**Kick-off: heavy six-axis industrial arm for rental**

The buyer is a rental firm that hires out robots to foundries, forges and precast-concrete plants, for a few weeks or months at a time. Its present machines are too weak for engine blocks and moulds. Hirers bump them, hose them down and run them hard, and the firm then trucks them to the next site. We plan 500 arms a year.

**What it must do**
- Carry 420 kg at the tool flange, at full stretch.
- Reach 3,075 mm from the base axis to the wrist centre.
- Turn at 60°/s or more on the three main axes and 65°/s on the wrist axes.
- Reach every bearing round its base, at least 180° each way.

**What it must fit**
- Tool flange: ISO 9409-1-200-6-M12.
- The firm's floor plates: eight M24 bolts at (±472, ±80) and (±80, ±472) mm from the base axis, and two 20 mm pins at (0, ±465).
- Fork trucks with forks 150 x 60 mm, set 620 mm apart between centres.
- The firm's cabinets: six 400 V servo drives, a 24 V brake supply and an RS-485 link with its own 24 V.

**Limits**
- 2,700 kg at most, without cabinet.
- In its transport position, no more than 2.4 m long, 1.4 m wide and 2.7 m high.
- IP65, in halls from 5 to 45 °C.

**Service**
- A fitter must be able to change any motor on site without taking a joint apart.
- After a change or a knock he must find the zero of every axis again with one hand tool and no measuring rig.

**Cost**
Works cost should stay below €45,000 without the cabinet. The firm keeps its own spares, so every additional type of drive part costs it money too.

Processes and suppliers are open.

# The design

## What the load asks of the joints

I call the axes A1 (base) to A6 (flange). The payload weighs 420 x 9.81 = 4.12 kN. Reach is split into 500 mm from A1 to the shoulder, a 1,300 mm link arm and a 1,275 mm forearm set 55 mm off the elbow: 500 + 1,300 + 1,276 = 3,076 mm. The flange lies another 290 mm out.

With everything level, the payload puts 4.12 x 2.87 = 11.8 kN·m on the shoulder. I estimate link arm, arm and wrist at 465, 300 and 170 kg, which add about 10.7 kN·m at levers of 0.6, 1.3 and 2.5 m. The shoulder must hold 22.5 kN·m, and that decides the layout.

## Three choices that shape the arm

| Question | Taken | Rejected, and why |
|---|---|---|
| Who holds the 22.5 kN·m? | Gas-loaded oil cylinder beside the motor | Motor alone: needs 2.3 times the torque of the elbow's motor. Coil spring: rising from 54 to 75 kN over 308 mm, it must be compressed 1.1 m in all, and the pins come within 0.78 m |
| Where do the wrist motors go? | Behind the elbow, driving through nested shafts | At the wrist: 50 kg moved 1.8 m forward adds 0.9 kN·m to a shoulder with 0.2 to spare in a long hold in the cold |
| How does A1 turn a full circle? | A dog drags a loose ring, whose lug meets the buffer | Fixed lug and stop: their own widths keep the range below 360° |

The cylinder pulls on a pin 215 mm from A2. Upright, pin, shoulder and rear pivot lie in line, so it gives no moment. With the link arm level, about 109 bar on 6,263 mm² gives 68 kN on a lever of 0.21 m: 14.3 kN·m. The remainder is 8.2 kN·m.

The nitrogen is charged to 78 bar. With 74 the remainder would be 8.9, and 10.4 in a long hold at 5 °C, more than the motor's 9.9. At 45 °C, with the link arm fully lowered, the oil reaches 129 bar and pulls with 81 kN. That puts 37 MPa into the cylinder's wall, 115 into the crank pin and 190 into the rear pin where it leaves the column, against yields of about 345 in the cylinder and 650 in the pins. Fatigue of the pins at the edges of their shrink fits has still to be worked out.

## Drives, axis by axis

Cost and spares call for few types. One 44 N·m motor serves A1 to A3, and one 16 N·m motor size, with a solid or a hollow shaft, the wrist. A1 and A2 share a reducer. The elbow needs 38 of its 44 N·m, so a smaller motor there would save little.

| Axis | Static need, kN·m | Motor x ratio x 0.86 | Reducer rating |
|---|---|---|---|
| A1 | none | 9.9 (261:1) | 14 |
| A2 | 8.2 stretched, 8.7 leaned back | 9.9 (261:1) | 14 |
| A3 | 8.5 | 9.9 (261:1) | 10 |
| A4 | 1.3 | 3.2 (231:1) | 3.5 |
| A5 | 1.3 | 3.2 (231:1) | 3.2 |
| A6 | tool offset only | 2.1 (151:1) | 2.1 |

A1 has only inertia to move: an estimated 8,900 kg·m² (the payload alone makes 420 x 3.37² = 4,770) reaches 1.2 rad/s in 1.1 s at rated torque. Its reducer's taper roller bearings see about 31 kN·m of tilting, the column's own overhang included, and are rated at 44.

## Getting three wrist drives past the elbow

A 60 mm tube, a 40 mm tube and a 20 mm shaft turn inside one another. The elbow motor's 40 mm pinion shaft crosses above them. The offset of 55 mm leaves 55 - 20 - 30 = 5 mm between the two.

The outer tube turns the A4 reducer. The other two reach A5 and A6 through bevel gears and spur gears in the cheeks of the wrist. These trains also turn when A4 moves, and the controller corrects for that.

Over 40 K the aluminium forearm grows about 0.6 mm more than the steel tube ((21.5 - 11.5)e-6 x 1,387 x 40). The 40 mm tube is therefore located at the wrist, and its rear bearing floats in the motor plate.

The hand is carried on both sides, by the A5 reducer and by a 120 mm bore ball bearing.

## Iron behind, aluminium in front

Ten kilograms at the wrist cost the shoulder 0.25 kN·m, so arm, extension and wrist body are aluminium. The tilting housing of the hand is the exception, in ductile iron. Base, column and link arm are ductile iron. The link arm is a hollow beam, about 350 x 196 mm at its waist with 20 mm walls. I estimate 40 MPa at its root under A1's rated torque and 110 MPa at the peak, still to be tested. A full hit on A1's buffer, 245 kN at 0.26 m, would make about 260 MPa, just above the yield of soft grades: the iron's grade and the root's section must be settled before release.

At 500 a year, patterns and core boxes pay for themselves, and one casting replaces many welded plates.

| Pieces | Material | Process and what it asks |
|---|---|---|
| Base, column, link arm, trailing ring, motor flanges, tilting housing | ductile iron | sand cast, 1.5° draft, 3 mm stock on machined faces |
| Arm, extension, wrist housing, body and covers, boxes, oil lid | aluminium A356 | sand cast, then milled or turned |
| Pinions, bevel and spur gears | 16MnCr5 | turned, hobbed or milled, case-hardened |
| Balancer pins, piston rod, cross shafts, tool flange | 42CrMo4 | turned; pins, rod and shafts ground |
| Long shafts, cartridges, trunnion, caps | C45 | sawn or turned |
| Balancer eyes, manifold | C45 | drop-forged, 5° draft, milled |
| Cylinder; rod guide; piston | S355; bronze; ductile iron | turned; cylinder honed |
| Stop sectors, dog; motor slides | S355 | flame-cut; laser-cut |
| Motor plate, riser, bearing plate, cable bar | 6061-T6 | milled, turned or sawn |
| Cable guard; connector panel; lids | DC01; S235; 5052 | laser-cut, guard rolled |
| Zeroing cartridges, pins | free-cutting steel, stainless 420 | turned |

Motors, reducers, bearings, seals, belts, accumulators, buffers, glands and screws are bought.

## Cables that survive hirers

Each motor has one power cable and one resolver cable. They enter through sealed boxes at the rear of the base, loop round A1 behind a steel guard, and climb into the column. Those of A1 and A2 end there; the others run on inside the link arm. Two open loops pass shoulder and elbow. Inside the base, every cable enters its box through a gland that also earths its screen. A board in one of the boxes reads the six resolvers and reports to the cabinet over RS-485.

## Finding zero with one tool

Each axis has a sprung pin in a screwed cartridge and a conical notch in the next link. A probe on the cartridge pushes the pin and finds the bottom of the notch.

## Building it and opening it again

1. Slip the loose ring over the neck of the base. Bolt reducer, motor and stop dog to the column, and lower them onto the base.
2. Add the shoulder reducer, link arm and balancer. The balancer goes on empty and is charged in place.
3. Fit the elbow with the arm.
4. Build the wrist on the bench, pass its shafts through the arm and bolt it on.
5. Add belts, motor plate and wrist motors, then cables, guard and oil. Zero the axes.

The A1 motor lifts out through a window in the column, A2's through a round opening and A3's from the near side. The wrist motors come off the rear. No joint is opened for any of them.

## Check against the brief

| Target | Verdict |
|---|---|
| 420 kg at full stretch | met at 20 °C on estimated own masses: stretched, A3 needs 8.5 and A2 8.2 of 9.9 kN·m; loaded and leaned back, A2 needs 8.7. Not yet shown at 5 and 45 °C. At 5 °C the gas gives about 5 % less, which costs A2 0.7, and in long holds the compressed gas cools and loses about 6 bar, which costs 0.8. Both at once make 8.2 + 0.7 + 0.8 = 9.7. That leaves only 0.2, so the links must be weighed to confirm it. At 45 °C the gas gives 8.5 % more. A2 then holds at most 8.7 against the balancer with the arm empty, and 9.5 with it loaded and leaned back, where balancer and load pull the same way (10.1 from the balancer, 3.6 from load and wrist, less 4.2 from the links). Servo ratings usually hold to 40 °C, so the supplier must give the motor's torque at 45. To be tested at 5 and 45 °C |
| 3,075 mm reach | met, 3,076 |
| 60 and 65°/s | met, slowest 69 and 76, except near A2's ends: there A2 must be held to 50 and misses the target until its buffers are stronger |
| 180° each way | met, 182° |
| Flange, floor plate, cabinet | flange and floor plate met: six M12 on 200 mm; eight 25 mm holes and two 20 mm pin holes at the firm's places. Cabinet open: voltages and link match, but the buyer must say whether its drives give 22 A (60 peak) for A1 to A3 and 10 A (25) for the wrist, and its brake supply 9 A |
| Forks | met; slots 190 x 76 mm at 624 mm centres |
| 2,700 kg | met, 2,400 |
| Transport size | met, about 2.1 x 1.2 x 2.4 m of 2.4 x 1.4 x 2.7 |
| IP65, 5 to 45 °C | to be tested |
| Motor change | met by layout at A1 and the wrist, missed at A2 and A3 for want of locks. At every axis but A1 the links beyond it must be propped or hang at rest first, and the link arm also held down against the balancer, because the brake leaves with its motor. Makeshift props can slip, so A2 and A3 each need a bolt-on lock across the joint that holds both ways: at A2 22.5 kN·m with the balancer empty and 9.7 with it full, at A3 8.5. To be worked out: the positions in which they lock, and where they grip the castings |
| Zeroing | to be tested for repeatability; the probe, its one tool, has yet to be chosen |
| €45,000 | not costed: castings, bought parts and assembly must be priced before release; served by two motor sizes, a shared reducer, castings and straight bevel teeth |

Weak spots I accept or must settle:
- A load centred more than about 0.34 m beyond the flange uses up the elbow's margin at full stretch. In a long hold at 5 °C, 0.05 m uses up A2's.
- Full-speed runs at full reach bring an estimated 6.4 kJ to A1's buffer (rated 7.0). A3's gets 1.5 kJ (2,050 kg·m² at 1.2 rad/s), and gravity adds 1.5 (8.5 kN·m over 0.17 rad of squeeze): 3.0 in all (rated 3.1). These buffers are 123 and 88 mm long, because 110 and 50 mm would take only 6.3 and 1.8 kJ. Thicker ones would press harder on the stops; the longer ones keep to 245 and 160 kN, and take 3° of A1's travel and 5° of A3's at each end. Speed near those ends must be limited to 60°/s until tests are done, which brings 4.9 and 2.6 kJ.
- A2's buffer is too weak. It gets 4.4 kJ, and gravity adds 1.1 (8 kN·m over 0.14 rad): 5.5 in all (rated 3.9). It would have to be about 115 mm long instead of 70. Then the link arm either stops 6° sooner at each end, short of its transport position, or sinks 5° deeper, where the balancer's piston strikes the manifold. Stroke, stops and transport position must be worked out together. Until then the controller must hold A2 to 50°/s near its ends, which brings 2.3 + 1.1 = 3.4 kJ.
- Peak motor torque exceeds every reducer's rating: 27 kN·m at A1 to A3, 7.9 at A4 and A5, 5.2 at A6. The supplier must confirm the short-time limit.
- The bevel teeth are straight and not ground after hardening, so they will be louder and wear sooner than ground spiral ones.
- The long shafts come out with the wrist. They should first whirl near 4,200 rpm, against 3,020 in use; to be tested.
- The first castings need X-rays under the arm's elbow motor seat and in the wrist body's near side, where thick metal freezes last.

Still missing from the model that follows, which is not released until both are in:
- the locks for A2 and A3
- the stronger buffers of A2

design.py (build123d, millimetres) builds the pieces and their assembly, and ends with product, the parts list, where each made piece names the folder of its shop programs. Its other words: bodies: what moves as one, the first standing still; joins: how the copies of a body hold; joints: a tree, each at 0 in the pose drawn; after: joints that move first; stops: copies that meet at the end of a range; loops: pins that close a linkage; couples: gears, screws, belts and cables; followers: pushed along until they touch; springs: their two ends; order: each copy with the way it comes from, and how far; show: about six seconds of the product at work; stands: false if it is held, hung or bolted down; mounted: what a wall, door or bench holds; pushed: stays until it is moved on; in_place: wound, tied or threaded where it sits; yearly: how many are made in a year; spec: the ratings, loads, sizes and flows of such a product; drives: what moves each axis; tools: tool points with their payload; harnesses: wires and cables with their ends, holds and runs, cut to length. Part 1 of 5:

FILE: design.py
"""Heavy six-axis arm: 420 kg payload, 3,075 mm reach, folded for transport. It faces -x; link arm and balancer lie on the +y side."""
import math
from bisect import bisect
from collections import namedtuple
from functools import cache
from itertools import accumulate
from types import SimpleNamespace as Sizes

from build123d import *


# A set of holes: the face that they enter (its z points out of the metal), their places on it, and a counterbore (d, depth).
Holes = namedtuple("Holes", "face points d depth kind seat pitch", defaults=("clear", None, None))
# A turned outline: (diameter, z) along the outside and along the bore, z rising, and grooves (diameter, from, to).
Round = namedtuple("Round", "outside inside grooves", defaults=((), ()))


def circle_of(pcd, count, first=0.5):
    """Evenly spaced places; the first lies that share of a step past +x."""
    return [polar(pcd / 2, 360 * (k + first) / count) for k in range(count)]


def polar(r, degrees):
    return r * math.cos(math.radians(degrees)), r * math.sin(math.radians(degrees))


def corners(x, y):
    return [(x, y), (-x, y), (-x, -y), (x, -y)]


def octagon(x, y, cut):
    return [p for u, v in corners(1, 1) for p in [(u * x, v * (y - cut)), (u * (x - cut), v * y)][::u * v]]


def steps(start, *lengths):
    """A stepped outline from z = start; each step is (diameter, z of its end)."""
    ends = [start, *(z for _, z in lengths)]
    return [(d, z) for k, (d, _) in enumerate(lengths) for z in ends[k:k + 2]]


def facing(way, x=0, y=0, z=0):
    """The plane through a point that looks along an axis."""
    out = tuple((1 if way[0] == "+" else -1) * (way[1] == a) for a in "XYZ")
    return Plane((x, y, z), x_dir=(0, 1, 0) if way[1] == "X" else (1, 0, 0), z_dir=out)


def radial(r, degrees, z):
    return Plane((*polar(r, degrees), z), x_dir=(0, 0, 1), z_dir=(*polar(1, degrees), 0))


def dowel_holes(face, points, dowel, play=0):
    return Holes(face, points, dowel[0] + play, dowel[1] / 2 + 1, "ream home")


def spring_dowel_holes(face, points, dowel, play=0):
    """Drilled holes for coiled spring dowels. These are about 0.5 over size when free: they grip both holes, and give where two patterns differ."""
    return Holes(face, points, dowel[0] + play, dowel[1] / 2 + 1, "blind")


def notch(face):
    """The cone into which the pin of a gauge cartridge drops."""
    return Holes(face, ONE, 9, GAUGE.notch - 9 * DRILL_POINT, "blind")


ONE = [(0, 0)]

SHOULDER_X, SHOULDER_Z = -500, 1045
LINK_LENGTH, ELBOW_OFFSET, FOREARM_LENGTH, HAND_LENGTH = 1300, 55, 1275, 290
POSE = {"A1": 0, "A2": -130, "A3": 144, "A4": 0, "A5": 90, "A6": 0}
LIMITS = {"A1": (-182, 182), "A2": (-130, 20), "A3": (-95, 145), "A4": (-350, 350), "A5": (-120, 120), "A6": (-350, 350)}
SPEEDS = {"A1": 69, "A2": 69, "A3": 69, "A4": 77, "A5": 76, "A6": 120}
PAYLOAD_KG, MASS_KG = 420, 2400

# Shop sizes
STOCK, DRAFT, FORGING_DRAFT, LEAD_IN, EDGE_BREAK = 3, 1.5, 5, 0.5, 0.3
DRILL_POINT = 0.3  # of its diameter, at 118 degrees
SLOPE = math.tan(math.radians(DRAFT))
SLIP, REDUCER_PLAY, HUB_PLAY = 0.04, 0.16, 0.03  # off a turned spigot, off a reducer's spigots, in the F7 bore of a bought hub
RISER_PLAY, EXTENSION_PLAY = 0.15, 0.2  # off the wide spigots of the motor riser and of the arm extension
BEARING_FIT, TIGHT, GEAR_FIT, SHRINK_FIT = 0.01, 0.02, 0.03, 0.09  # on a bearing's seat, on a held pin, off a bevel gear's bore, on a chilled pin
PITCH = {3: 0.5, 4: 0.7, 5: 0.8, 6: 1, 8: 1.25, 10: 1.5, 12: 1.75, 16: 2, 20: 2.5}
CLEAR = {3: 3.4, 4: 4.5, 5: 5.5, 6: 6.6, 8: 9, 10: 11, 12: 13.5, 16: 17.5, 20: 22}
CAP_HEAD = {3: (5.5, 2.5), 4: (7, 3), 5: (8.5, 4), 6: (10, 5), 8: (13, 6), 10: (16, 8), 12: (18, 10), 16: (24, 14), 20: (30, 17)}  # ISO 4762: head, key
SMALL_KEY = Sizes(w=6, h=6, length=16, sunk=3.5)  # DIN 6885 A
LARGE_KEY = Sizes(w=8, h=7, length=36, sunk=4)
SPUR_KEY, ROTOR_KEY = (Sizes(w=6, h=6, length=length, sunk=3.5) for length in (22, 32))
TUBE_KEY = Sizes(w=6, h=4, length=20, sunk=2.5)  # DIN 6885-3, the low form for thin walls; sized for the torque, and hubs are keywayed to suit
MAIN_DOWEL, WRIST_DOWEL, CASE_DOWEL = (16, 40), (12, 30), (10, 32)  # ISO 8748; in single shear 105, 60 and 42 kN
DOWEL_PLAY = 0.15  # in the H12 holes of the reducers
PLATE_DOWEL = (8, 30)  # ISO 8734
WASHER = {10: (10.5, 20, 2), 12: (13, 24, 2.5)}  # ISO 7089
SHAFT_CLIP = Sizes(groove=19, slot=1.3, t=1.2, width=2.6, lug=4, hole=2, gap=3.6, edge=1.7)  # DIN 471 20 x 1.2
BORE_CLIP = Sizes(groove=93.5, slot=3.15, t=3, width=7.6, lug=8.6, hole=3.5, gap=24)  # DIN 472 90 x 3
WEB_CLIP = Sizes(groove=88.5, slot=3.15, t=3, width=7.2, lug=8.6, hole=3.5, gap=22)  # DIN 472 85 x 3
TUBE_CLIP = Sizes(groove=37.5, slot=3, wire=2.5, gap=4)  # DIN 7993 A 40, in a round groove
BONDED_SEAL = {16: (16.7, 24, 1.5), 20: (20.7, 28, 1.5), 24: (24.7, 32, 2)}  # bore, outside, thickness; ring and squeezed lip in one

# Servo motors: z = 0 is the flange face, the body lies below it; the shafts are hollow, except the two that carry pulleys
MAIN_MOTOR = Sizes(side=190, corner=54, length=255, flange=18, spigot=180, pcd=215, screw=12, hole=14, bore=30, deep=50, key=LARGE_KEY, power=40, signal=23, socket_z=-100, socket_x=125, socket_y=21)
WRIST_MOTOR = Sizes(side=160, corner=16, length=215, flange=12, spigot=130, pcd=165, screw=10, hole=12, bore=20, deep=36, key=SMALL_KEY, power=23, signal=23, socket_z=-150, socket_x=102, socket_y=21)
# Inside: the stator's and the rotor's diameter, and the z of stator, brake and resolver. The main motors have tooth coils, and 14.5 kPa in the air gap at rated torque
MAIN_MOTOR.stator, MAIN_MOTOR.rotor, MAIN_MOTOR.zones = 172, 120, ((-180, -22), (-221, -184), (-242, -224))
WRIST_MOTOR.stator, WRIST_MOTOR.rotor, WRIST_MOTOR.zones = 136, 79, ((-129, -34), (-172, -138), (-204, -189))
# The contacts of U, V, W, earth and the brake in the power socket. An M23 insert of 5 + PE has its leading earth contact in the third place
MAIN_MOTOR.contacts, WRIST_MOTOR.contacts = (1, 2, 3, 4, 5, 6), (1, 2, 6, 3, 4, 5)
MOTOR_SPIGOT, AIR_GAP, WINDING_HEAD = 4, 1, 12
SOLID_SHAFT = Sizes(d=32, length=80, key=Sizes(w=10, h=8, length=70, sunk=5))  # DIN 748, DIN 6885 A
MAIN_TORQUE, WRIST_TORQUE, EFFICIENCY = (44, 120), (16, 40), 0.86  # N m rated and peak

# Two-stage cycloidal reducers of A1 to A3: z = 0 is the seat of the case, the output lies above it
CYCLO = Sizes(back=-35, flange=35, front=90, out=100, pins=52, pinion=12, planet=60, shift=0.4, planet_z=(-33, -17), bearing_z=(-15, 58), bearing_w=22, contact=40, disc_z=(10, 34), disc_w=22, pilot=6)
MAIN = Sizes(flange=580, body=420, bore=350, journal=300, out=320, pcd=510, screw=16, lid_pcd=390, module=2.5, throw=2.4, pin=12, crank=50, bolt=16, bolt_r=(132, 106))
ELBOW = Sizes(flange=430, body=340, bore=280, journal=240, out=256, pcd=392, screw=12, lid_pcd=314, module=2, throw=1.9, pin=10, crank=40, bolt=16, bolt_r=(104, 79))
CYCLO_RATIO = 1 + CYCLO.pins * CYCLO.planet // CYCLO.pinion
for unit, spread in ((MAIN, 11.5), (ELBOW, 15)):
    unit.case_points = circle_of(unit.pcd, 24)
    unit.lid_points = circle_of(unit.lid_pcd, 8)
    unit.cranks = circle_of(unit.module * (CYCLO.pinion + CYCLO.planet), 3, 0)
    unit.bolt_points = [polar(r, post + turn) for post in (60, 180, 300) for r, turn in ((unit.bolt_r[0], -spread), (unit.bolt_r[0], 0), (unit.bolt_r[0], spread), (unit.bolt_r[1], 0))]
    unit.dowel_points = circle_of(2 * unit.bolt_r[0], 3, 0.25)
    unit.case_holes = [Holes(facing("+Z", z=CYCLO.flange), unit.case_points, CLEAR[unit.screw], CYCLO.flange), Holes(facing("-Z", z=CYCLO.back), unit.lid_points, 8, 20, "tap"),
                       spring_dowel_holes(facing("+Z", z=CYCLO.flange), circle_of(unit.pcd, 12), MAIN_DOWEL, DOWEL_PLAY)]
    unit.carrier_holes = [Holes(facing("+Z", z=CYCLO.out), unit.bolt_points, unit.bolt, 32, "tap"), spring_dowel_holes(facing("+Z", z=CYCLO.out), unit.dowel_points, MAIN_DOWEL, DOWEL_PLAY)]
LID_CORD = 3

# End stops: steel sectors, screwed and dowelled to the reducers' flanges. Angles are about the reducer's axis, and z = 0 is its flange
# half is the angle from the middle of a sector, its own x, to the middle of each buffer; a buffer is squeezed to half its length at most.
STOP = Sizes(t=80, sunk=20, gap=28, corner=4, gauge_z=66, foot=10)
A1_STOP = Sizes(unit=MAIN, middle=0, half=30, inside=228, outside=292, screws=4, dowels=(15,), buffer=Sizes(w=68, h=80, length=123))
A2_STOP = Sizes(unit=MAIN, middle=45, half=84, inside=212, outside=300, screws=10, dowels=(30, 60), buffer=Sizes(w=88, h=60, length=70), wing=None)
A3_STOP = Sizes(unit=ELBOW, middle=210, half=36.5, inside=172, outside=290, screws=8, dowels=(15, 45), buffer=Sizes(w=70, h=50, length=88), wing=(214, 60))
for stop in (A1_STOP, A2_STOP, A3_STOP):
    nearest, pins = sorted(stop.unit.case_points, key=lambda p: -round(p[0])), [polar(stop.unit.pcd / 2, side * turn) for turn in stop.dowels for side in (-1, 1)]
    stop.other_points = nearest[stop.screws:]
    stop.holes = Sizes(screws=Holes(facing("+Z", z=STOP.t), nearest[:stop.screws], CLEAR[stop.unit.screw], STOP.t, seat=(CAP_HEAD[stop.unit.screw][0] + 2, STOP.sunk)),
                       dowels=spring_dowel_holes(facing("-Z"), pins, MAIN_DOWEL), knock_outs=Holes(facing("+Z", z=STOP.t), pins, 8, STOP.t))
    stop.buffer.points = circle_of(stop.buffer.w / 2, 2, 0)

# Zeroing: a probe, screwed on in place of the cap, pushes the cartridge's pin against the next link and finds the bottom of its notch.
# z = 0 is the cartridge's shoulder, which stands by reach off the notched face. That face is turned, or milled on a pad that stands proud of the cast skin
ZEROS = {"A1": -90, "A2": -90, "A3": 90, "A4": 0, "A5": 0, "A6": 0}
GAUGE = Sizes(thread=12, pitch=1.5, nose=33, flats=17, head=8, probe=16, top=18, pin=6, chamber=10, floor=2, reach=42, gap=2, notch=3, overtravel=1.5, pad=3)
GAUGE_BODY = Round(steps(-GAUGE.nose, (GAUGE.thread, 0), (20, GAUGE.head), (GAUGE.probe, GAUGE.top)), grooves=[(9.7, -3, 0), (14.4, GAUGE.head, GAUGE.head + 2)])
GAUGE_HOLES = [Holes(facing("+Z", z=GAUGE.top), ONE, GAUGE.pin, GAUGE.top + GAUGE.nose, "ream through", (GAUGE.chamber, GAUGE.top - GAUGE.floor))]
GAUGE_SPRING = Sizes(wire=0.6, d=8.6, coils=4, free=17, fitted=12)
GAUGE_CLIP = Sizes(groove=4, slot=0.75, d=9, t=0.7, gap=3.3)  # DIN 6799 4
PIN_TIP, PIN_HEAD = GAUGE.gap - GAUGE.reach, GAUGE.floor + GAUGE_SPRING.fitted
GAUGE_PIN = Round([(0.6, PIN_TIP), *steps(PIN_TIP + 2.7, (GAUGE.pin - HUB_PLAY, GAUGE.floor + GAUGE.gap + GAUGE.notch + GAUGE.overtravel), (7, PIN_HEAD), (9, PIN_HEAD + 3))], grooves=[(GAUGE_CLIP.groove, -GAUGE.nose - GAUGE_CLIP.slot, -GAUGE.nose)])
HOLDER = Sizes(t=20, w=46, h=50, eye=40, foot=10, points=circle_of(31, 2))  # x runs along the cartridge, z up from the foot
HOLDER_HOLES = Sizes(
    screws=Holes(facing("+Z", z=HOLDER.h), HOLDER.points, CLEAR[6], HOLDER.h, seat=(11, HOLDER.h - HOLDER.foot)),
    gauge=Holes(facing("+X", HOLDER.t / 2, 0, HOLDER.eye), ONE, GAUGE.thread, HOLDER.t, "tap through", pitch=GAUGE.pitch))
for stop in (A2_STOP, A3_STOP):
    stop.land = stop.inside + GAUGE.pad + GAUGE.nose - GAUGE.reach
    stop.floor = stop.land + GAUGE.reach + 2
    stop.holes.gauge = Holes(facing("+X", stop.floor, 0, STOP.gauge_z), ONE, GAUGE.thread, stop.floor - stop.inside + 1, "tap through", (20, 2), GAUGE.pitch)
    stop.seats = [Plane(Rot(0, 0, side * stop.half) * facing(out, stop.outside - stop.buffer.w / 2, -side * stop.buffer.length / 2, STOP.t - 2 - stop.buffer.h / 2).location) for out, side in (("+Y", 1), ("-Y", -1))]
    stop.holes.first_buffer, stop.holes.second_buffer = (Holes(face, stop.buffer.points, 8, 18, "tap") for face in stop.seats)

# Motor flange of A1 and A2, riser of A1, oil lid of A3, input pinions
FLANGE_FACE, FLANGE_FLOOR, RISER_HEIGHT, OIL_LID_FACE = -67, -36, 158, -55
PINION_SEAL = (40, 55, 7)  # wider than the teeth that pass through it
SEAL_Z = (-62, -62 + PINION_SEAL[2])
MOTOR_POINTS = circle_of(MAIN_MOTOR.pcd, 4)
MOTOR_FLANGE = Round(steps(FLANGE_FACE, (410, CYCLO.back), (MAIN.bore - SLIP, -30)), steps(FLANGE_FACE, (MAIN_MOTOR.spigot, SEAL_Z[0]), (PINION_SEAL[1], SEAL_Z[1]), (PINION_SEAL[0] + 4, FLANGE_FLOOR), (338, -30)))
MOTOR_FLANGE_HOLES = [Holes(facing("-Z", z=FLANGE_FACE), MAIN.lid_points, CLEAR[8], 32), Holes(facing("-Z", z=FLANGE_FACE), MOTOR_POINTS, 12, 20, "tap"),
                      Holes(facing("-Z", z=FLANGE_FACE), [polar(152, 68), polar(152, 248)], 16, FLANGE_FLOOR - FLANGE_FACE, "tap through", pitch=1.5)]  # case, motor, oil plugs
RISER = Round(steps(-RISER_HEIGHT, (250, 0), (MAIN_MOTOR.spigot - RISER_PLAY, MOTOR_SPIGOT)), steps(-RISER_HEIGHT, (MAIN_MOTOR.spigot, -120), (164, MOTOR_SPIGOT)))
RISER_HOLES = [Holes(facing("-Z", z=-RISER_HEIGHT), MOTOR_POINTS, 17.5, RISER_HEIGHT)]
OIL_LID = Round(steps(SEAL_Z[0], (80, OIL_LID_FACE), (332, CYCLO.back), (ELBOW.bore - SLIP, -30)), steps(SEAL_Z[0], (PINION_SEAL[1], SEAL_Z[1]), (PINION_SEAL[0] + 4, -38), (271, -30)))
OIL_LID_HOLES = [Holes(facing("-Z", z=OIL_LID_FACE), ELBOW.lid_points, CLEAR[8], 20, seat=(15, 9))]

# Base
DECK_Z = 570
BASE = Sizes(flat=495, top=DECK_Z - CYCLO.out + CYCLO.pilot, seat=DECK_Z - CYCLO.out, shelf=160, ledge=170, pocket_w=270, pocket_r=430, pocket_z=42, room_w=390, wall=22)
BASE_OUTLINE = [(0, -STOCK), (512, -STOCK), (511, 35), (440, BASE.ledge), (423, BASE.ledge), (422.4, 198), (402, 198), (396, BASE.shelf), (250, BASE.shelf), (230, 180), (195, BASE.top + STOCK), (0, BASE.top + STOCK)]
BASE_ROOM = [(0, -STOCK), (478, -STOCK), (476, 35), (432, 120), (416, 130), (215, 130), (193, 152), (163, 420), (148, 435), (0, 435)]
FORK_SLOT = Sizes(y=312, z=88, w=190, h=76, r=22)
FRAME = Sizes(front=352, rear=445, w=450, top=440, foot=156, window_w=400, window_z=(205, 412))
PANEL = Sizes(t=6, w=446, h=280, z=299)
PANEL_POINTS = [(y, z) for y in (-213, 213) for z in (-115, 0, 115)]
BAND = Sizes(r=423, t=3, top=564, gap=0.2, notch=34, notch_z=444, screw_z=184, screws=(37, 45, 86, 130, 174))  # the A1 cable loop bears on it
STRIP = Sizes(t=2, ends=(33.5, 48.5), screws=BAND.screws[:2])  # covers the band's edge beside the frame
SIDE_COVER = Sizes(w=80, h=104, t=2, x=402, z=224, points=circle_of(70, 2))
FRAME_SIDES = [Plane((SIDE_COVER.x, side * (FRAME.w / 2 + (FRAME.top - SIDE_COVER.z) * SLOPE), SIDE_COVER.z), x_dir=(1, 0, 0), z_dir=(0, side, SLOPE)) for side in (-1, 1)]
POST = Sizes(r=461, angle=-25, seat=FRAME.top + GAUGE.pad, pad=42, height=107)
# A1 turns more than once round: the dog under the column drags a ring along, until the ring's lug meets a buffer on a rib of the base
RING = Sizes(neck=390, play=0.6, d=450, land=428, z=(382, 479), lug=12, lug_r=(223, 284), top=516, pocket=(28, 44, 12, -248), travel=46)
RING_HOLES = [Holes(facing("+Z", z=RING.z[1]), circle_of(412, 8), 9, RING.z[1] - RING.z[0])]  # grease for its foot goes in here
RIB = Sizes(angle=104, top=452, seat=55, buffer=(262, 410), outline=[(288, -63, 8), (236, -63, 8), (208, -118, 8), (264, -118, 8)], web=[(245, -90, 26), (170, -62, 26)])
RIB_FACES = [Plane(Rot(0, 0, side * RIB.angle) * Plane((RIB.buffer[0], side * ((RIB.top - RIB.buffer[1]) * SLOPE - RIB.seat), RIB.buffer[1]), x_dir=(1, 0, 0), z_dir=(0, side, SLOPE)).location) for side in (1, -1)]
CLAMP, LOOP_CLAMP = Sizes(bore=50, w=90, h=35, t=30, points=circle_of(70, 2, 1)), Sizes(bore=66, w=104, h=40, t=30, points=circle_of(84, 2, 1))
LOOP_R, LOOP_ANGLE = 342, 70  # where the harness is clamped below and above its A1 loop
BASE_HOLES = Sizes(
    carrier=Holes(facing("-Z", z=BASE_ROOM[-1][1]), MAIN.bolt_points, CLEAR[16], BASE.seat - BASE_ROOM[-1][1], seat=(28, 2)),
    dowels=spring_dowel_holes(facing("+Z", z=BASE.seat), [(x, -y) for x, y in MAIN.dowel_points], MAIN_DOWEL),
    far_buffer=Holes(RIB_FACES[0], A1_STOP.buffer.points, 8, 18, "tap"), near_buffer=Holes(RIB_FACES[1], A1_STOP.buffer.points, 8, 18, "tap"),
    near_cover=Holes(FRAME_SIDES[0], SIDE_COVER.points, 6, 13, "tap"), far_cover=Holes(FRAME_SIDES[1], SIDE_COVER.points, 6, 13, "tap"),
    floor=Holes(facing("-Z"), corners(472, 80) + corners(80, 472), 25, BASE.pocket_z),  # M24 floor bolts
    pins=Holes(facing("-Z"), [(0, -465), (0, 465)], 20, BASE.pocket_z, "ream through"),
    tooling=Holes(facing("+Z", z=BASE.pocket_z), corners(40, 470), 6, BASE.pocket_z + STOCK),
    deck=Holes(facing("+Z", z=BASE.top + STOCK), corners(35, 35), 6, 46),  # for the fixture
    panel=Holes(facing("+X", FRAME.rear, 0, PANEL.z), PANEL_POINTS, 6, 14, "tap"),
    post=Holes(facing("+Z", *polar(POST.r, POST.angle), POST.seat), ONE, 12, 18, "tap"),
    clamp=Holes(Plane((*polar(LOOP_R, LOOP_ANGLE), BASE.shelf), x_dir=(*polar(1, LOOP_ANGLE), 0)), LOOP_CLAMP.points, 6, 14, "tap"))
BAND_TAPS = [Holes(radial(BAND.r, side * a, BAND.screw_z), ONE, 6, 13, "tap") for side in (1, -1) for a in BAND.screws]
GAUGE_POST = Round(steps(-15, (12, 0), (36, POST.height)), grooves=[(9.4, -3.5, 0)])
GAUGE_POST_HOLES = [notch(facing("+Z", z=POST.height))]

# Connector panel, boxes and resolver board: x runs along the robot's y, y up, z rearward
# Each box is sealed to panel and lid by a foam cord, and every cable enters it by a gland that also earths its screen
BOX = Sizes(w=250, deep=81, wall=7, r=10, lid=4, cord=4, groove=4.4, groove_deep=2.8)
MOTOR_BOX, BOARD_BOX = Sizes(h=146, at=(75, 64)), Sizes(h=115, at=(-75, -73))
for box in (MOTOR_BOX, BOARD_BOX):
    box.points = corners(BOX.w / 2 - BOX.r, box.h / 2 - BOX.r)
    box.room = [(x, y, 6) for x, y in octagon(BOX.w / 2 - BOX.wall - 6, box.h / 2 - BOX.wall - 6, 17)]
# Every earth core and lead has its own way in a brass bar, which two studs clamp to the panel. The lands under the bar, the lugs and the boxes' rims stay bare
EARTH_BAR = Sizes(at=(43, 10), length=130, w=15, t=10, way=6, ways=[10 * k for k in range(-4, 5)], points=circle_of(114, 2, 0))
DATA_SOCKET_AT, EARTH_POINTS = (-150, 66), [(120, -66), *((EARTH_BAR.at[0] + x, EARTH_BAR.at[1]) for x, _ in EARTH_BAR.points)]  # the site's earth, and the bar's studs
LID_EARTH, EARTH_LUG = Holes(facing("-Z"), [(-92, 38)], 5, BOX.lid, "tap through"), 2  # the lid's earth screw, sealed with threadlocker, clamps a lug
MOTOR_SOCKET = Sizes(w=43, h=140, flange=4.5, high=29, cut_w=35, cut_h=112, at=(5, 75), points=corners(16, 65), insert=16, across=16, along=12)  # size 24 B
DATA_SOCKET = Sizes(flange=40, d=27, high=32, tail=20, points=corners(15, 15))
BOARD = Sizes(w=196, h=92, t=1.6, stand=10, points=[(x, y) for x in (-92, 0, 92) for y in (-41, 41)], plugs=[(28 * k - 70, 30) for k in range(6)] + [(70, -10)])
DATA_NETS = ("+24V", "GND", "RS485_A", "RS485_B")
MAIN_GLAND = Sizes(thread=32, flats=36, high=31, cable=17, points=[(x, 76) for x in (-14, 46, 106)])
WRIST_GLAND = Sizes(thread=20, flats=24, high=24, cable=10.5, points=[(130, 18), (166, 46), (166, 88)])
SIGNAL_GLAND = Sizes(thread=12, flats=14, high=19, cable=5.4, points=[(BOARD_BOX.at[0] - x, BOARD_BOX.at[1] + y) for x, y in BOARD.plugs])
GLANDS = (MAIN_GLAND, WRIST_GLAND, SIGNAL_GLAND)
for gland in GLANDS:
    gland.holes = Holes(facing("-Z"), [(x, -y) for x, y in gland.points], gland.thread, PANEL.t, "tap through", pitch=1.5)
PANEL_HOLES = Sizes(
    frame=Holes(facing("+Z", z=PANEL.t), PANEL_POINTS, CLEAR[6], PANEL.t),
    boxes=Holes(facing("+Z", z=PANEL.t), [(box.at[0] + u, box.at[1] + v) for box in (MOTOR_BOX, BOARD_BOX) for u, v in box.points], 5, PANEL.t, "tap through"),
    socket=Holes(facing("+Z", *DATA_SOCKET_AT, PANEL.t), DATA_SOCKET.points, 4, PANEL.t, "tap through"),
    earth=Holes(facing("+Z", z=PANEL.t), EARTH_POINTS, 8, PANEL.t, "tap through"))
SOCKET_LID_HOLES = [Holes(facing("+Z", x, 0, BOX.lid), MOTOR_SOCKET.points, 4, BOX.lid, "tap through") for x in MOTOR_SOCKET.at]
BOARD_LID_HOLES = [Holes(facing("-Z"), BOARD.points, 3, BOX.lid, "tap through")]

# Column. Level sections: z, front x, rear x, near side at the shoulder, near side over A1, far side, fullness of the near front and near rear
COLUMN_ROWS = [
    (582, -385, 405, 418, 418, 190, 2.1, 2.1), (630, -455, 406, 385, 410, 190, 2.0, 2.2), (700, -570, 407, 310, 398, 190, 2.3, 2.4),
    (800, -690, 408, 225, 372, 190, 3.6, 2.8), (890, -748, 408, 196, 335, 190, 5, 3.4), (935, -765, 398, 190, 312, 190, 5.3, 3.6),
    (954, -770, 350, 190, 300, 190, 5.4, 3.8), (968, -773, 255, 190, 290, 190, 5.4, 4.2), (1045, -780, 115, 190, 250, 190, 5.4, 4.2),
    (1110, -773, -5, 190, 215, 190, 5, 4), (1160, -756, -135, 190, 195, 190, 4.6, 3.8), (1200, -734, -228, 188, 188, 190, 4.2, 3.6),
    (1240, -701, -290, 183, 183, 190, 3.6, 3.4), (1280, -652, -346, 163, 163, 190, 2.9, 2.9), (1300, -616, -384, 125, 125, 190, 2.5, 2.5),
    (1316, -572, -428, 66, 66, 170, 2.2, 2.2), (1324.5, -528, -472, 22, 22, 110, 2, 2)]
COLUMN = Sizes(wall=20, far_fullness=6, flare=(-380, 120), underside=DECK_Z + 2, floor=612, seat_y=110, seat_wall=45, relief=304, opening=388)
DECK_OUTLINE = [(0, DECK_Z - STOCK), (292, DECK_Z - STOCK), (297, COLUMN.underside), (428, COLUMN.underside), (428, 592), (420, 601), (246, 616), (232, 650), (210, 662), (170, 668), (0, 668)]
OPENING_RIM = [(0, -203), (207, -203), (238, -176), (244, -100), (0, -100)]  # radius, y
WINDOW = Sizes(x=(-135, 278), near=205, far=140, fullness=(3, 4.5), bottom=900)
PIVOT = Sizes(x=478, z=885, root=370, rows=((-110 - STOCK, 55), (0, 71), (200 + STOCK, 66)), near=-110, far=200, core=44, seat=80, deep=125, pad=(-108, -14, 6))
PIVOT_POCKET = Sizes(x=(340, 418), y=(-85, 170), h=74)
CABLE_SLOT = Sizes(x=345, y=-15, w=74, length=270)
CABLE_PORT = Sizes(x=-290, z=685, d=100, clamp_y=232)
LASHING_BOSS = Sizes(angle=-60, z=632, d=64, face=428)
SHOULDER_SEAT = facing("+Y", SHOULDER_X, COLUMN.seat_y, SHOULDER_Z)
DECK_PAD = Plane((CABLE_PORT.x, CABLE_PORT.clamp_y, CABLE_PORT.z - CLAMP.h), x_dir=(1, 0, 0), z_dir=(0, *polar(1, 90 - DRAFT)))
FLOOR_CLAMP_ANGLE = -80
COLUMN_HOLES = Sizes(
    a1=Holes(facing("-Z", z=DECK_Z), MAIN.case_points, 16, 29, "tap"),
    a2=Holes(SHOULDER_SEAT, MAIN.case_points, 16, 29, "tap"),
    holder=Holes(radial(POST.r - HOLDER.eye, POST.angle - ZEROS["A1"], POST.seat + POST.height + GAUGE.reach - HOLDER.t / 2), HOLDER.points, 6, 12, "tap"),
    under=Holes(Plane((*polar(LOOP_R + 8, LOOP_ANGLE), COLUMN.underside), x_dir=(*polar(1, LOOP_ANGLE), 0), z_dir=(0, 0, -1)), LOOP_CLAMP.points, 6, 14, "tap"),
    floor=Holes(Plane((*polar(295, FLOOR_CLAMP_ANGLE), COLUMN.floor), x_dir=(*polar(1, FLOOR_CLAMP_ANGLE), 0)), CLAMP.points, 6, 14, "tap"),
    deck=Holes(DECK_PAD, CLAMP.points, 6, 14, "tap"),
    lashing=Holes(radial(LASHING_BOSS.face, LASHING_BOSS.angle, LASHING_BOSS.z), ONE, 16, 18, "tap"))

# Link arm: x runs from A2 to A3. Sections: x, rear edge, front edge, inner y, outer y, fullness
LINK = Sizes(wall=20, face=COLUMN.seat_y + CYCLO.out, parting=332, lower_r=280, upper_r=205, hubs=(200, 160), flare=0.3, web=258, seat=255, dish=232, lower_pocket=228, upper_pocket=150, hollow=(135, 100, LINK_LENGTH - 115), top=436, plug_x=925, plug_d=44)
LINK_ROWS = [(0, -280, 280, 228, 436, 5), (215, -262, 258, 229, 435, 5), (410, -226, 214, 231, 433, 4.6), (570, -202, 184, 233, 431, 4.4), (750, -186, 164, 234, 430, 4.2),
             (950, -184, 162, 234, 430, 4.2), (1150, -194, 186, 231, 433, 4.6), (LINK_LENGTH, -205, 205, 228, 436, 5)]
CRANK_AT = polar(215, -99)  # the balancer's pin, as x and z
CRANK_FACE, BALANCER_Y = 290, 320
# The beam's walls go on round the lower hub and ramp down into a thick rim. The step for the balancer's rod lies askew, just clear of the eye, and every root is filleted
HEEL = Sizes(rim=286, skew=34, step=-56, fillet=40, ramp=(-170, 110), blend=150, floor_fillet=40)
LINK_PADS, LINK_BOSSES = Sizes(x=(330, 1030), z=-8, w=130, h=46, top=441), Sizes(x=660, z=-10, d=34, top=441, points=corners(70, 55))  # on the outer face: clamping pads, and bosses for equipment
LINK_CLAMPS = [facing("+Y", x, y).rotated((0, 90, 0)) for x, y in ((175, LINK.web + 8), (LINK_LENGTH - 127, LINK.web))]  # the harness runs inside the beam
LINK_HUBS = [facing("+Y"), facing("+Y", LINK_LENGTH)]
A2_STOP.lug = Sizes(angle=A2_STOP.middle + sum(LIMITS["A2"]) / 2, half=9.5, r=(223, 294), top=163)  # the cast lugs that meet the buffers, about each hub
A3_STOP.lug = Sizes(angle=A3_STOP.middle - sum(LIMITS["A3"]) / 2, half=10, r=(231, 284), top=172)
NOTCH_Y, NOTCH_PAD = COLUMN.seat_y + CYCLO.flange + STOP.gauge_z, Sizes(w=24, flat=(-10, 14))
NOTCH_FACES = [Plane(hub.location * radial(stop.land, stop.middle + 180 + zero, NOTCH_Y).location) for hub, stop, zero in zip(LINK_HUBS, (A2_STOP, A3_STOP), (ZEROS["A2"], -ZEROS["A3"]))]
CARRIER_SEATS = [Plane(hub.location * Rot(0, 0, turn)) for hub, turn in zip(LINK_HUBS, (180 + POSE["A2"], 180 - POSE["A3"]))]
LINK_HOLES = Sizes(
    a2=Holes(CARRIER_SEATS[0].offset(LINK.seat), MAIN.bolt_points, CLEAR[16], LINK.seat - LINK.face),
    a3=Holes(CARRIER_SEATS[1].offset(LINK.seat), ELBOW.bolt_points, CLEAR[16], LINK.seat - LINK.face),
    a2_dowels=spring_dowel_holes(CARRIER_SEATS[0].offset(LINK.face).reverse(), [(x, -y) for x, y in MAIN.dowel_points], MAIN_DOWEL),
    a3_dowels=spring_dowel_holes(CARRIER_SEATS[1].offset(LINK.face).reverse(), [(x, -y) for x, y in ELBOW.dowel_points], MAIN_DOWEL),
    a2_notch=notch(NOTCH_FACES[0]), a3_notch=notch(NOTCH_FACES[1]),
    lower_clamp=Holes(LINK_CLAMPS[0], CLAMP.points, 6, 14, "tap"), upper_clamp=Holes(LINK_CLAMPS[1], CLAMP.points, 6, 14, "tap"),
    bosses=Holes(facing("+Y", LINK_BOSSES.x, LINK_BOSSES.top, LINK_BOSSES.z), LINK_BOSSES.points, 10, 15, "tap"),
    tooling=Holes(facing("+Y", y=LINK.web), [(x + u, v) for x in (0, LINK_LENGTH) for u, v in corners(22, 22)], 8, LINK.web - LINK.dish))  # for the fixture

# Balancer: z runs from the rear pivot to the rod eye
EYE_BEARING, EYE_RING = (60, 90, 44), (60, 90, 36)  # GE 60 and its narrower outer ring
EYE = Sizes(r=66, t=50, shank=110, half=35, corner=6, thread=36, pitch=2, stud=40, deep=43)
BALANCER = Sizes(bore=100, tube=144, rod=45, pcd=126, tube_z=(135, 535), block=70, offset=160, bar=(86, 119), rod_length=471, pilot=(140, 4), stud=32)  # oil pressure with the link arm upright and fully lowered
TUBE_POINTS = circle_of(BALANCER.pcd, 8)
EYE_OUTLINE = [(0, 0, EYE.r), (EYE.shank - EYE.corner, EYE.corner - EYE.half, EYE.corner), (EYE.shank - EYE.corner, EYE.half - EYE.corner, EYE.corner)]
EYE_HOLES = [Holes(facing("+X", EYE.shank), ONE, EYE.thread, EYE.deep, "tap", pitch=EYE.pitch)]
CYLINDER_CAP = Round(steps(EYE.shank - EYE.stud, (EYE.thread, EYE.shank), (BALANCER.tube, BALANCER.tube_z[0]), (BALANCER.bore - SLIP, BALANCER.tube_z[0] + 10)), grooves=[(33, EYE.shank - 4, EYE.shank)])
CYLINDER_CAP_HOLES = [Holes(facing("-Z", z=EYE.shank), TUBE_POINTS, CLEAR[10], 25), Holes(facing("-Z", z=EYE.shank), [(0, -41)], 10, 35, "tap through", pitch=1)]  # screws, breather
TUBE_ENDS = (BALANCER.tube_z[0], BALANCER.tube_z[1] + BALANCER.pilot[1])  # its front end is spigoted in the manifold
SEAL_CONE, TUBE_MOUTH = 4, BALANCER.bore + 3  # cones of 14 to 20 degrees lead the seals into the bore and onto the rod
CYLINDER = Round(steps(TUBE_ENDS[0], (BALANCER.tube, BALANCER.tube_z[1] - 0.5), (BALANCER.pilot[0] - SLIP, TUBE_ENDS[1])),
                 [(TUBE_MOUTH, TUBE_ENDS[0]), *steps(TUBE_ENDS[0] + SEAL_CONE, (BALANCER.bore, TUBE_ENDS[1] - SEAL_CONE)), (TUBE_MOUTH, TUBE_ENDS[1])])
CYLINDER_HOLES = [Holes(facing(way, z=z), TUBE_POINTS, 10, 27, "tap") for way, z in zip(("-Z", "+Z"), TUBE_ENDS)]
MANIFOLD = Sizes(gallery=60, gallery_deep=32, duct_z=22, throat=48, bush=55, bush_deep=35, groove=(103, 111, 2.3), end=188, relief=33, fittings=[(-108, 0), (-156, 0)])
MANIFOLD_OUTLINE = [circle for s in (1, -1) for circle in (((MANIFOLD.end - 20) * s, -16 * s, 20), ((MANIFOLD.end - 20) * s, 16 * s, 20), (0, 0, 76))]
ROD_SEAL = (BALANCER.rod, MANIFOLD.bush, 8)
GUIDE_POINTS = circle_of(76, 4)
MANIFOLD_HOLES = Sizes(
    tube=Holes(facing("+Z", z=BALANCER.block), TUBE_POINTS, CLEAR[10], BALANCER.block),
    guide=Holes(facing("+Z", z=BALANCER.block), GUIDE_POINTS, 8, 18, "tap"),
    ports=Holes(facing("-Z"), [(-BALANCER.offset, 0), (BALANCER.offset, 0)], 24, 16, "tap", pitch=1.5),
    top=Holes(facing("+X", MANIFOLD.end, 0, MANIFOLD.duct_z), ONE, 20, 15, "duct", pitch=1.5),
    bottom=Holes(facing("-X", -MANIFOLD.end, 0, MANIFOLD.duct_z), ONE, 20, 15, "duct", pitch=1.5),
    front=Holes(facing("+Z", z=BALANCER.block), MANIFOLD.fittings, 20, 15, "tap", pitch=1.5),
    ways=Holes(facing("+Z", z=BALANCER.block), MANIFOLD.fittings, 8, BALANCER.block - MANIFOLD.duct_z))
DUCT_DEPTH = 170
# From the oil outward: guide bush, rod seal, gland, wiper
GUIDE_LENGTH, GLAND_T, WIPER = 23, 10, (BALANCER.rod, 55, 7)
ROD_GUIDE = Round(steps(0, (MANIFOLD.bush + 3 * TIGHT, GUIDE_LENGTH)), steps(0, (BALANCER.rod + 0.15, GUIDE_LENGTH)))  # its bore closes by 0.05 as it is pressed in
ROD_GLAND = Round(steps(-3, (MANIFOLD.bush - SLIP, 0), (94, GLAND_T)), steps(-3, (BALANCER.rod + 0.4, GLAND_T - WIPER[2]), (WIPER[1], GLAND_T)))
ROD_GLAND_HOLES = [Holes(facing("+Z", z=GLAND_T), GUIDE_POINTS, CLEAR[8], GLAND_T)]
# The rod is f7 once it is chromed. Its flats lie on a neck that passes through the seals untouched; a face spanner turns the piston by its pin holes.
ROD = Sizes(ground=BALANCER.rod - 0.06, neck=43, neck_z=BALANCER.rod_length - 32, flats=36, flats_z=(BALANCER.rod_length - 28, BALANCER.rod_length - 6))
PISTON_ROD = Round([*steps(-BALANCER.stud, (EYE.thread, 0), (ROD.ground, ROD.neck_z - SEAL_CONE)), *steps(ROD.neck_z, (ROD.neck, BALANCER.rod_length), (EYE.thread, BALANCER.rod_length + EYE.stud))],
                   grooves=[(33, -4, 0), (33, BALANCER.rod_length, BALANCER.rod_length + 4)])
PISTON_GROOVE = Sizes(d=91.6, z=(-26.3, -19.7), cord=5)
PISTON = Round(steps(-46, (BALANCER.bore - 0.1, 0)), grooves=[(PISTON_GROOVE.d, *PISTON_GROOVE.z)])
PISTON_HOLES = [Holes(facing("+Z"), ONE, EYE.thread, BALANCER.stud + 3, "tap", pitch=EYE.pitch), Holes(facing("-Z", z=PISTON.outside[0][1]), circle_of(68, 4), 10, 12, "blind")]
ACCUMULATOR = Sizes(d=160, lengths=(450, 300), neck=44, neck_length=26)
PORT_STUD = 14  # ISO 9974
RING_Y = BALANCER_Y - EYE_BEARING[2] / 2
CAP_Y = RING_Y + EYE_BEARING[2]
PIN_END = CAP_Y - 0.2  # the cap clamps the bearing's inner ring
PIVOT_PIN = Round(steps(PIVOT.far - PIVOT.deep, (PIVOT.seat + SHRINK_FIT, CRANK_FACE), (72, RING_Y), (60 - SLIP / 2, PIN_END)))
# The crank pin is shrunk in from the inner side, up to its head. Its screw clamps boss, thrust ring and bearing between that head and the cap
CRANK_HEAD = Sizes(d=72, seat=76, y=LINK_ROWS[0][3] + 4)
CRANK_PIN = Round(steps(LINK_ROWS[0][3], (CRANK_HEAD.d, CRANK_HEAD.y), (60 + SHRINK_FIT, CRANK_FACE), (60 - SLIP / 2, CAP_Y - 1)))
THRUST_RING = Round(steps(CRANK_FACE, (CRANK_HEAD.d, RING_Y)), steps(CRANK_FACE, (EYE_BEARING[0] + 0.3, RING_Y)))
CRANK_PIN_HOLES = [Holes(facing("+Z", z=CRANK_PIN.outside[-1][1]), ONE, 16, 30, "tap")]
PIVOT_PIN_HOLES = [Holes(facing(way, z=z), ONE, 16, 30, "tap") for way, z in (("+Z", PIN_END), ("-Z", PIVOT_PIN.outside[0][1]))]
PIN_CAP_T = 10
PIN_CAP = Round(steps(0, (72, PIN_CAP_T)), steps(0, (CLEAR[16], PIN_CAP_T)))

# Arm: x runs rearward along A4, from under A3. Sections: x, bottom, top, near y, far y, fullness
ARM = Sizes(front=-520, rear=392, wall=15, seat=110, web=(298, 324), bearing=303, plug_x=-250, plug_d=92, nose=152, nose_bore=224, mouth=(168, 460, 40), motor_relief=276, motor_seat=MAIN_MOTOR.spigot + 0.1)
ARM_ROWS = [(-505, -146, 146, -146, 146, 2), (-350, -151, 154, -134, 134, 2.4), (-200, -156, 174, -124, 124, 3), (-40, -160, 196, -122, 122, 3.8), (120, -174, 218, -120, 120, 4.6),
            (240, -204, 240, -118, 118, 5.4), (330, -244, 252, -115, 115, 6.4), (ARM.rear + STOCK, -262, 258, -113, 113, 7)]
ELBOW_DRUM = [(0, 32), (180, 32), (215, 66), (213, ARM.seat + STOCK), (0, ARM.seat + STOCK)]  # radius, y
ARM_LUG = Sizes(x=230, w=46, top=335)
ARM_PAD = Sizes(x=-310, w=64, y=(-40, 112), top=182)
TUBE_BEARING = (60, 85, 13)
NOSE_POINTS = circle_of(276, 16)
MOTOR_STEP, SLIDE_POINTS = 172, [(y, z) for y in (-96, 96) for z in (-42, 28)]
PLATE_POINTS = corners(96, 58) + [(side * y, side * (MOTOR_STEP + z)) for side in (-1, 1) for y, z in SLIDE_POINTS]
PLATE_DOWELS = [(-96, -25), (96, 25)]
PULLEY = Sizes(d=80.1, rim=87, w=28, cheek=3, teeth=32, groove=5.2, belt=20, back=2.4, hub=66, hub_length=20, screw=(5, 6))  # HTD 8M
BELT_X = (327, 361)  # front faces of the A4 and A5 pulleys
ARM_HOLES = Sizes(
    case=Holes(facing("+Y", 0, ARM.seat, ELBOW_OFFSET), ELBOW.case_points, 12, 28, "tap"),
    motor=Holes(facing("-Y", 0, -ARM.seat, ELBOW_OFFSET), MOTOR_POINTS, 12, 25, "tap"),
    nose=Holes(facing("-X", ARM.front), NOSE_POINTS, 10, 26, "tap"),
    plate=Holes(facing("+X", ARM.rear), PLATE_POINTS, 10, 23, "tap"),
    bar=Holes(facing("+Z", ARM_PAD.x, 0, ARM_PAD.top), [(0, 58), (0, 94)], 12, 24, "tap"),
    dowels=dowel_holes(facing("+X", ARM.rear), PLATE_DOWELS, PLATE_DOWEL, -TIGHT),
    access=Holes(facing("+Y", y=114), [(x + PULLEY.w / 2, 0) for x in BELT_X], 16, 37, "tap through", pitch=1.5),  # to the set screws of the pulleys
    lug=Holes(facing("+Z", ARM_LUG.x, 0, ARM_LUG.top), ONE, 16, 30, "tap"),
    web=Holes(facing("+X", ARM.web[1]), corners(20, 95) + corners(55, 75), 8, ARM.web[1] - ARM.web[0]))  # for the fixture's draw bolts
CABLE_BAR = Sizes(t=30, y=(42, 152), clamp=135)  # holds the harness where it reaches the arm
CABLE_BAR_HOLES = Sizes(
    arm=Holes(facing("+Z", z=CABLE_BAR.t), ARM_HOLES.bar.points, CLEAR[12], CABLE_BAR.t, seat=(20, 13)),
    clamp=Holes(facing("+Z", 0, CABLE_BAR.clamp, CABLE_BAR.t), CLAMP.points, 6, 14, "tap"))

# Wrist motors and belts: the plate's x is the arm's y, its y the arm's z
# The outer motors stand on slides, which go 10 inward to take the belts and are then drawn out by two screws each
PLATE_T, SLIDE = 25, Sizes(t=12, half=75, travel=(-10, 3), opening=110)
PLATE_OUTLINE = [(x, y, 50) for x, y in corners(61, 208)]
PLATE_END = PLATE_OUTLINE[0][1] + PLATE_OUTLINE[0][2]
MOTOR_SEATS = [(0, -MOTOR_STEP), (0, MOTOR_STEP), (0, 0)]  # A4, A5, A6
SLIDE_WAY = (MOTOR_STEP - SLIDE.half + SLIDE.travel[0] - 1, MOTOR_STEP + SLIDE.half + SLIDE.travel[1])
SLIDE_OUTLINE = [(69, SLIDE.half - 40, 40), (-69, SLIDE.half - 40, 40), (-103, 6 - SLIDE.half, 6), (103, 6 - SLIDE.half, 6)]
SLIDE_SLOTS = [[(x, y - travel, CLEAR[10] / 2) for travel in SLIDE.travel] for x, y in SLIDE_POINTS]
SLIDE_Z, TENSION_POINTS = PLATE_T - SLIDE.t + 0.5, circle_of(84, 2, 0)
SLIDE_HOLES = Sizes(
    motor=Holes(facing("+Z", z=SLIDE.t), circle_of(WRIST_MOTOR.pcd, 4), 10, SLIDE.t, "tap through"),
    tension=Holes(facing("+Y", 0, SLIDE.half, SLIDE.t / 2), TENSION_POINTS, 6, 16, "tap"))
PLATE_HOLES = Sizes(
    arm=Holes(facing("+Z", z=PLATE_T), PLATE_POINTS, CLEAR[10], PLATE_T),
    motor=Holes(facing("+Z", z=PLATE_T), circle_of(WRIST_MOTOR.pcd, 4), 10, PLATE_T, "tap through"),
    dowel=Holes(facing("+Z", z=PLATE_T), PLATE_DOWELS[:1], PLATE_DOWEL[0] + HUB_PLAY, PLATE_T, "ream through"),
    lower=Holes(facing("-Y", 0, -PLATE_END, SLIDE_Z + SLIDE.t / 2), TENSION_POINTS, CLEAR[6], PLATE_END - SLIDE_WAY[1]),
    upper=Holes(facing("+Y", 0, PLATE_END, SLIDE_Z + SLIDE.t / 2), TENSION_POINTS, CLEAR[6], PLATE_END - SLIDE_WAY[1]))
# One dowel centres the plate in a reamed hole. The other only clocks it, in a slot that points at the first
DOWEL_FLOAT = 0.5
DOWEL_SLOT = [(*(v * (1 + side * DOWEL_FLOAT / math.hypot(*PLATE_DOWELS[1])) for v in PLATE_DOWELS[1]), PLATE_HOLES.dowel.d / 2) for side in (-1, 1)]
ROTOR_X = ARM.rear + PLATE_T - MOTOR_SPIGOT

# Wrist: x runs rearward from the wrist centre. Its reducers have z = 0 on the input side of the flange
A4 = Sizes(flange=280, t=20, body=232, back=-8, front=115, out=125, out_d=190, pcd=256, count=16, screw=10, bolt_pcd=140, bolts=12, bolt=12, dowel_pcd=152, ratio=231)
A5 = Sizes(flange=215, t=20, body=176, back=-18, front=46, out=58, out_d=140, pcd=196, count=16, screw=8, bolt_pcd=114, bolts=12, bolt=12, dowel_pcd=80, ratio=231)
A6 = Sizes(flange=222, t=20, body=180, back=-12, front=46, out=61, out_d=150, pcd=206, count=12, screw=8, bolt_pcd=100, bolts=12, bolt=10, dowel_pcd=70, ratio=151)
for unit in (A4, A5, A6):
    unit.case_points, unit.bolt_points, unit.dowel_points = circle_of(unit.pcd, unit.count, 0.5 * (unit is not A6)), circle_of(unit.bolt_pcd, unit.bolts), circle_of(unit.dowel_pcd, 4, 0)
    unit.case_holes = [Holes(facing("+Z", z=unit.t), unit.case_points, CLEAR[unit.screw], unit.t)]
    unit.carrier_holes = [Holes(facing("+Z", z=unit.out), unit.bolt_points, unit.bolt, 24, "tap"), spring_dowel_holes(facing("+Z", z=unit.out), unit.dowel_points, WRIST_DOWEL, DOWEL_PLAY)]
A5.case_dowels = circle_of(A5.pcd, 8)  # between the screws; they carry the peak torque into the aluminium cheek, at 10 kN each
A5.case_holes = [Holes(facing("-Z"), A5.case_points, CLEAR[8], A5.t), Holes(facing("-Z"), A5.case_dowels, CASE_DOWEL[0] + DOWEL_PLAY, A5.t)]
A5.carrier_holes[0] = Holes(facing("-Z", z=A5.back), A5.bolt_points, CLEAR[12], A5.out - A5.back, seat=(20, 13))
# The near cheek is poured downmost, so its wall is thick enough to feed its rim
WRIST = Sizes(rear=310, neck=140, apex=215, gap=120, floor=148, face=220, swing=120, wall=11, cheek_walls=(21, 14), rim=24, room=104, plate=283, flat=147, pad=22)
FORK_ROWS = [(-WRIST.face - STOCK, 130, 238, 32), (-175, 145, 248, 60), (-110, 153, 253, 80), (0, 157, 256, 88)]  # y, front radius, x and z of the rear corners
FORK_CORNER = 50
GEAR_POCKET = [(0, 0, 110), (WRIST.apex, 0, 54)]
COVER = Sizes(t=12, boss=(200, 176), high=22, dish=(136, 124), dish_deep=5)
COVER_GROOVE = Sizes(land=1.5, w=2.5, deep=1.6, cord=2)
COVER_OUTLINE = [(0, 0, 128), (WRIST.apex, 0, 72)]
COVER_POINTS = [polar(119, a) for a in (80, 120, 160, 200, 240, 280)] + [(x, side * y) for x, y in ((92, 99), (162, 80), (231, 61)) for side in (1, -1)] + [(WRIST.apex + 63, 0)]
COVER_DOWELS = [(127, 90), (127, -90)]
JOINT_X, NOSE_X = FOREARM_LENGTH + ARM.front - 250, FOREARM_LENGTH + ARM.front  # the ends of the 250 extension
JOINT_POINTS = circle_of(196, 12, 0)
CARRIER_X = WRIST.rear + A4.out
WRIST_HOUSING = Round([(268, 343), (300, 385), (316, 425), (316, JOINT_X)], steps(343, (240, CARRIER_X - 5), (A4.out_d, CARRIER_X), (90, 465), (170, JOINT_X)))
HOUSING_RECESS = [(114, JOINT_X + 5), (117, 460), (122, 455), (136, 455), (141, 460), (144, JOINT_X + 5)]  # radius, z
HOUSING_NOTCH = 137  # the radius of its cone there

WRIST_HOUSING_HOLES = [Holes(facing("+Z", z=465), A4.bolt_points, CLEAR[12], 465 - CARRIER_X), Holes(facing("+Z", z=JOINT_X), JOINT_POINTS, 12, 31, "tap"),
                       spring_dowel_holes(facing("-Z", z=CARRIER_X), A4.dowel_points, WRIST_DOWEL), notch(radial(HOUSING_NOTCH, ZEROS["A4"], WRIST.rear + HOLDER.eye))]
EXTENSION = Round([*steps(JOINT_X - 6, (170 - EXTENSION_PLAY, JOINT_X), (320, 560)), (254, 630), (254, NOSE_X - 22), *steps(NOSE_X - 22, (2 * ARM.nose, NOSE_X), (236 - EXTENSION_PLAY, NOSE_X + 6))],
                  steps(JOINT_X - 6, (150, JOINT_X + 40), (222, NOSE_X + 6)))
EXTENSION_HOLES = [Holes(facing("+Z", z=JOINT_X + 40), JOINT_POINTS, CLEAR[12], 40), Holes(facing("-Z", z=NOSE_X - 22), NOSE_POINTS, CLEAR[10], 22)]

# Wrist gearing: z runs along each shaft from the apex of its bevel gear
# The gears run in four oil baths (bevel chamber, both cheeks, hand), each with a plug; flanges and screws are laid in sealant. Where a shaft passes from one bath
# to the next, its sleeve has two lip seals back to back, with grease between them. The hand's cartridge lies within one bath and has none.
BEVEL = Sizes(module=4, tip=3.6, flank=2.7, backlash=0.2)
SMALL_BEVEL = Sizes(teeth=16, face=12, bore=20 - GEAR_FIT, key=SMALL_KEY, hub=36, z=(26, 44), nose=[])
# The large gear grips its shaft by the hub alone, clear of the pilot bearing. Its lip stops on the shaft's end and shuts that bearing in.
GEAR_LIP, GEAR_RELIEF = (29.5, 46), (40.1, 56)
LARGE_BEVEL = Sizes(teeth=24, face=14, bore=40 - GEAR_FIT, key=TUBE_KEY, hub=52, z=(44.5, 68), nose=[GEAR_LIP, GEAR_RELIEF])
SPUR = Sizes(module=2.5, teeth=32, idler=54, z=(196, 214), backlash=0.12)
SHAFT_BEARING, IDLER_BEARING, PILOT_BEARING, PLATE_BEARING, TILT_BEARING = (20, 42, 12), (20, 47, 14), (20, 32, 7), (40, 68, 15), (120, 165, 22)
SHAFT_SEAL, SLEEVE_SEAL, TUBE_SEAL, TILT_SEAL = (20, 30, 7), (20, 38, 7), (40, 55, 7), (120, 140, 7)
TILT_Y = WRIST.gap + TILT_SEAL[2] + 1 + TILT_BEARING[2]  # the outer face of the tilt bearing
SLEEVE = Sizes(d=72, z=(72, 190), nose=56)
SLEEVE.shoulders, SLEEVE.seals = ((SLEEVE.z[0] + deep, SLEEVE.z[1] - deep) for deep in (SHAFT_BEARING[2], SHAFT_BEARING[2] + 2 + SLEEVE_SEAL[2]))
# The bearing behind the bevel gear comes in on its shaft, so its seat is a push fit (H7). The two bearings locate each other against the sleeve's shoulders.
SLEEVE_BORE = steps(SLEEVE.z[0], (SHAFT_BEARING[1] + BEARING_FIT, SLEEVE.shoulders[0]), (SLEEVE_SEAL[1], SLEEVE.seals[0]), (36, SLEEVE.seals[1]), (SLEEVE_SEAL[1], SLEEVE.shoulders[1]), (SHAFT_BEARING[1] - BEARING_FIT, SLEEVE.z[1]))
SEAL_TRACK = (SLEEVE_SEAL[0] - 0.1, *SLEEVE.shoulders)  # hardened, and ground under size so that a bearing passes without scoring it
CARTRIDGE = Round(steps(SLEEVE.z[0], (SLEEVE.d - SLIP, WRIST.floor), (100, WRIST.floor + 8), (SLEEVE.nose, SLEEVE.z[1])), SLEEVE_BORE)
CARTRIDGE_POINTS, TRUNNION_POINTS = circle_of(86, 4), circle_of(96, 6)
CARTRIDGE_HOLES = [Holes(facing("+Z", z=WRIST.floor + 8), CARTRIDGE_POINTS, CLEAR[6], 8)]
HAND = Sizes(r=114, side=115, boss=(92, 84), face=205, room=94, room_y=80, web=126)
TRUNNION = Round([*steps(SLEEVE.z[0], (SLEEVE.d - SLIP, HAND.side)), (TILT_BEARING[0] - 5, HAND.side), *steps(WRIST.gap + 1, (TILT_BEARING[0] + TIGHT, TILT_Y), (130, TILT_Y + 4), (SLEEVE.nose, SLEEVE.z[1]))], SLEEVE_BORE)
TRUNNION_HOLES = [Holes(facing("+Z", z=TILT_Y + 4), TRUNNION_POINTS, CLEAR[8], TILT_Y + 4 - HAND.side)]
JOURNAL, CLIP_END = 20 + BEARING_FIT, SHAFT_CLIP.slot + SHAFT_CLIP.edge
SPUR_GROOVE = (SHAFT_CLIP.groove, SPUR.z[1], SPUR.z[1] + SHAFT_CLIP.slot)
CROSS_SHAFT = Round(steps(SMALL_BEVEL.z[0], (JOURNAL, SMALL_BEVEL.z[1]), (25, SLEEVE.z[0]), (JOURNAL, SPUR.z[1] + CLIP_END)), grooves=[SPUR_GROOVE])
TILT_SHAFT = Round(steps(GEAR_LIP[1], (40 + BEARING_FIT, LARGE_BEVEL.z[1]), (46, 71), (25, SLEEVE.z[0]), (JOURNAL, SPUR.z[1] + CLIP_END)), grooves=[SPUR_GROOVE])
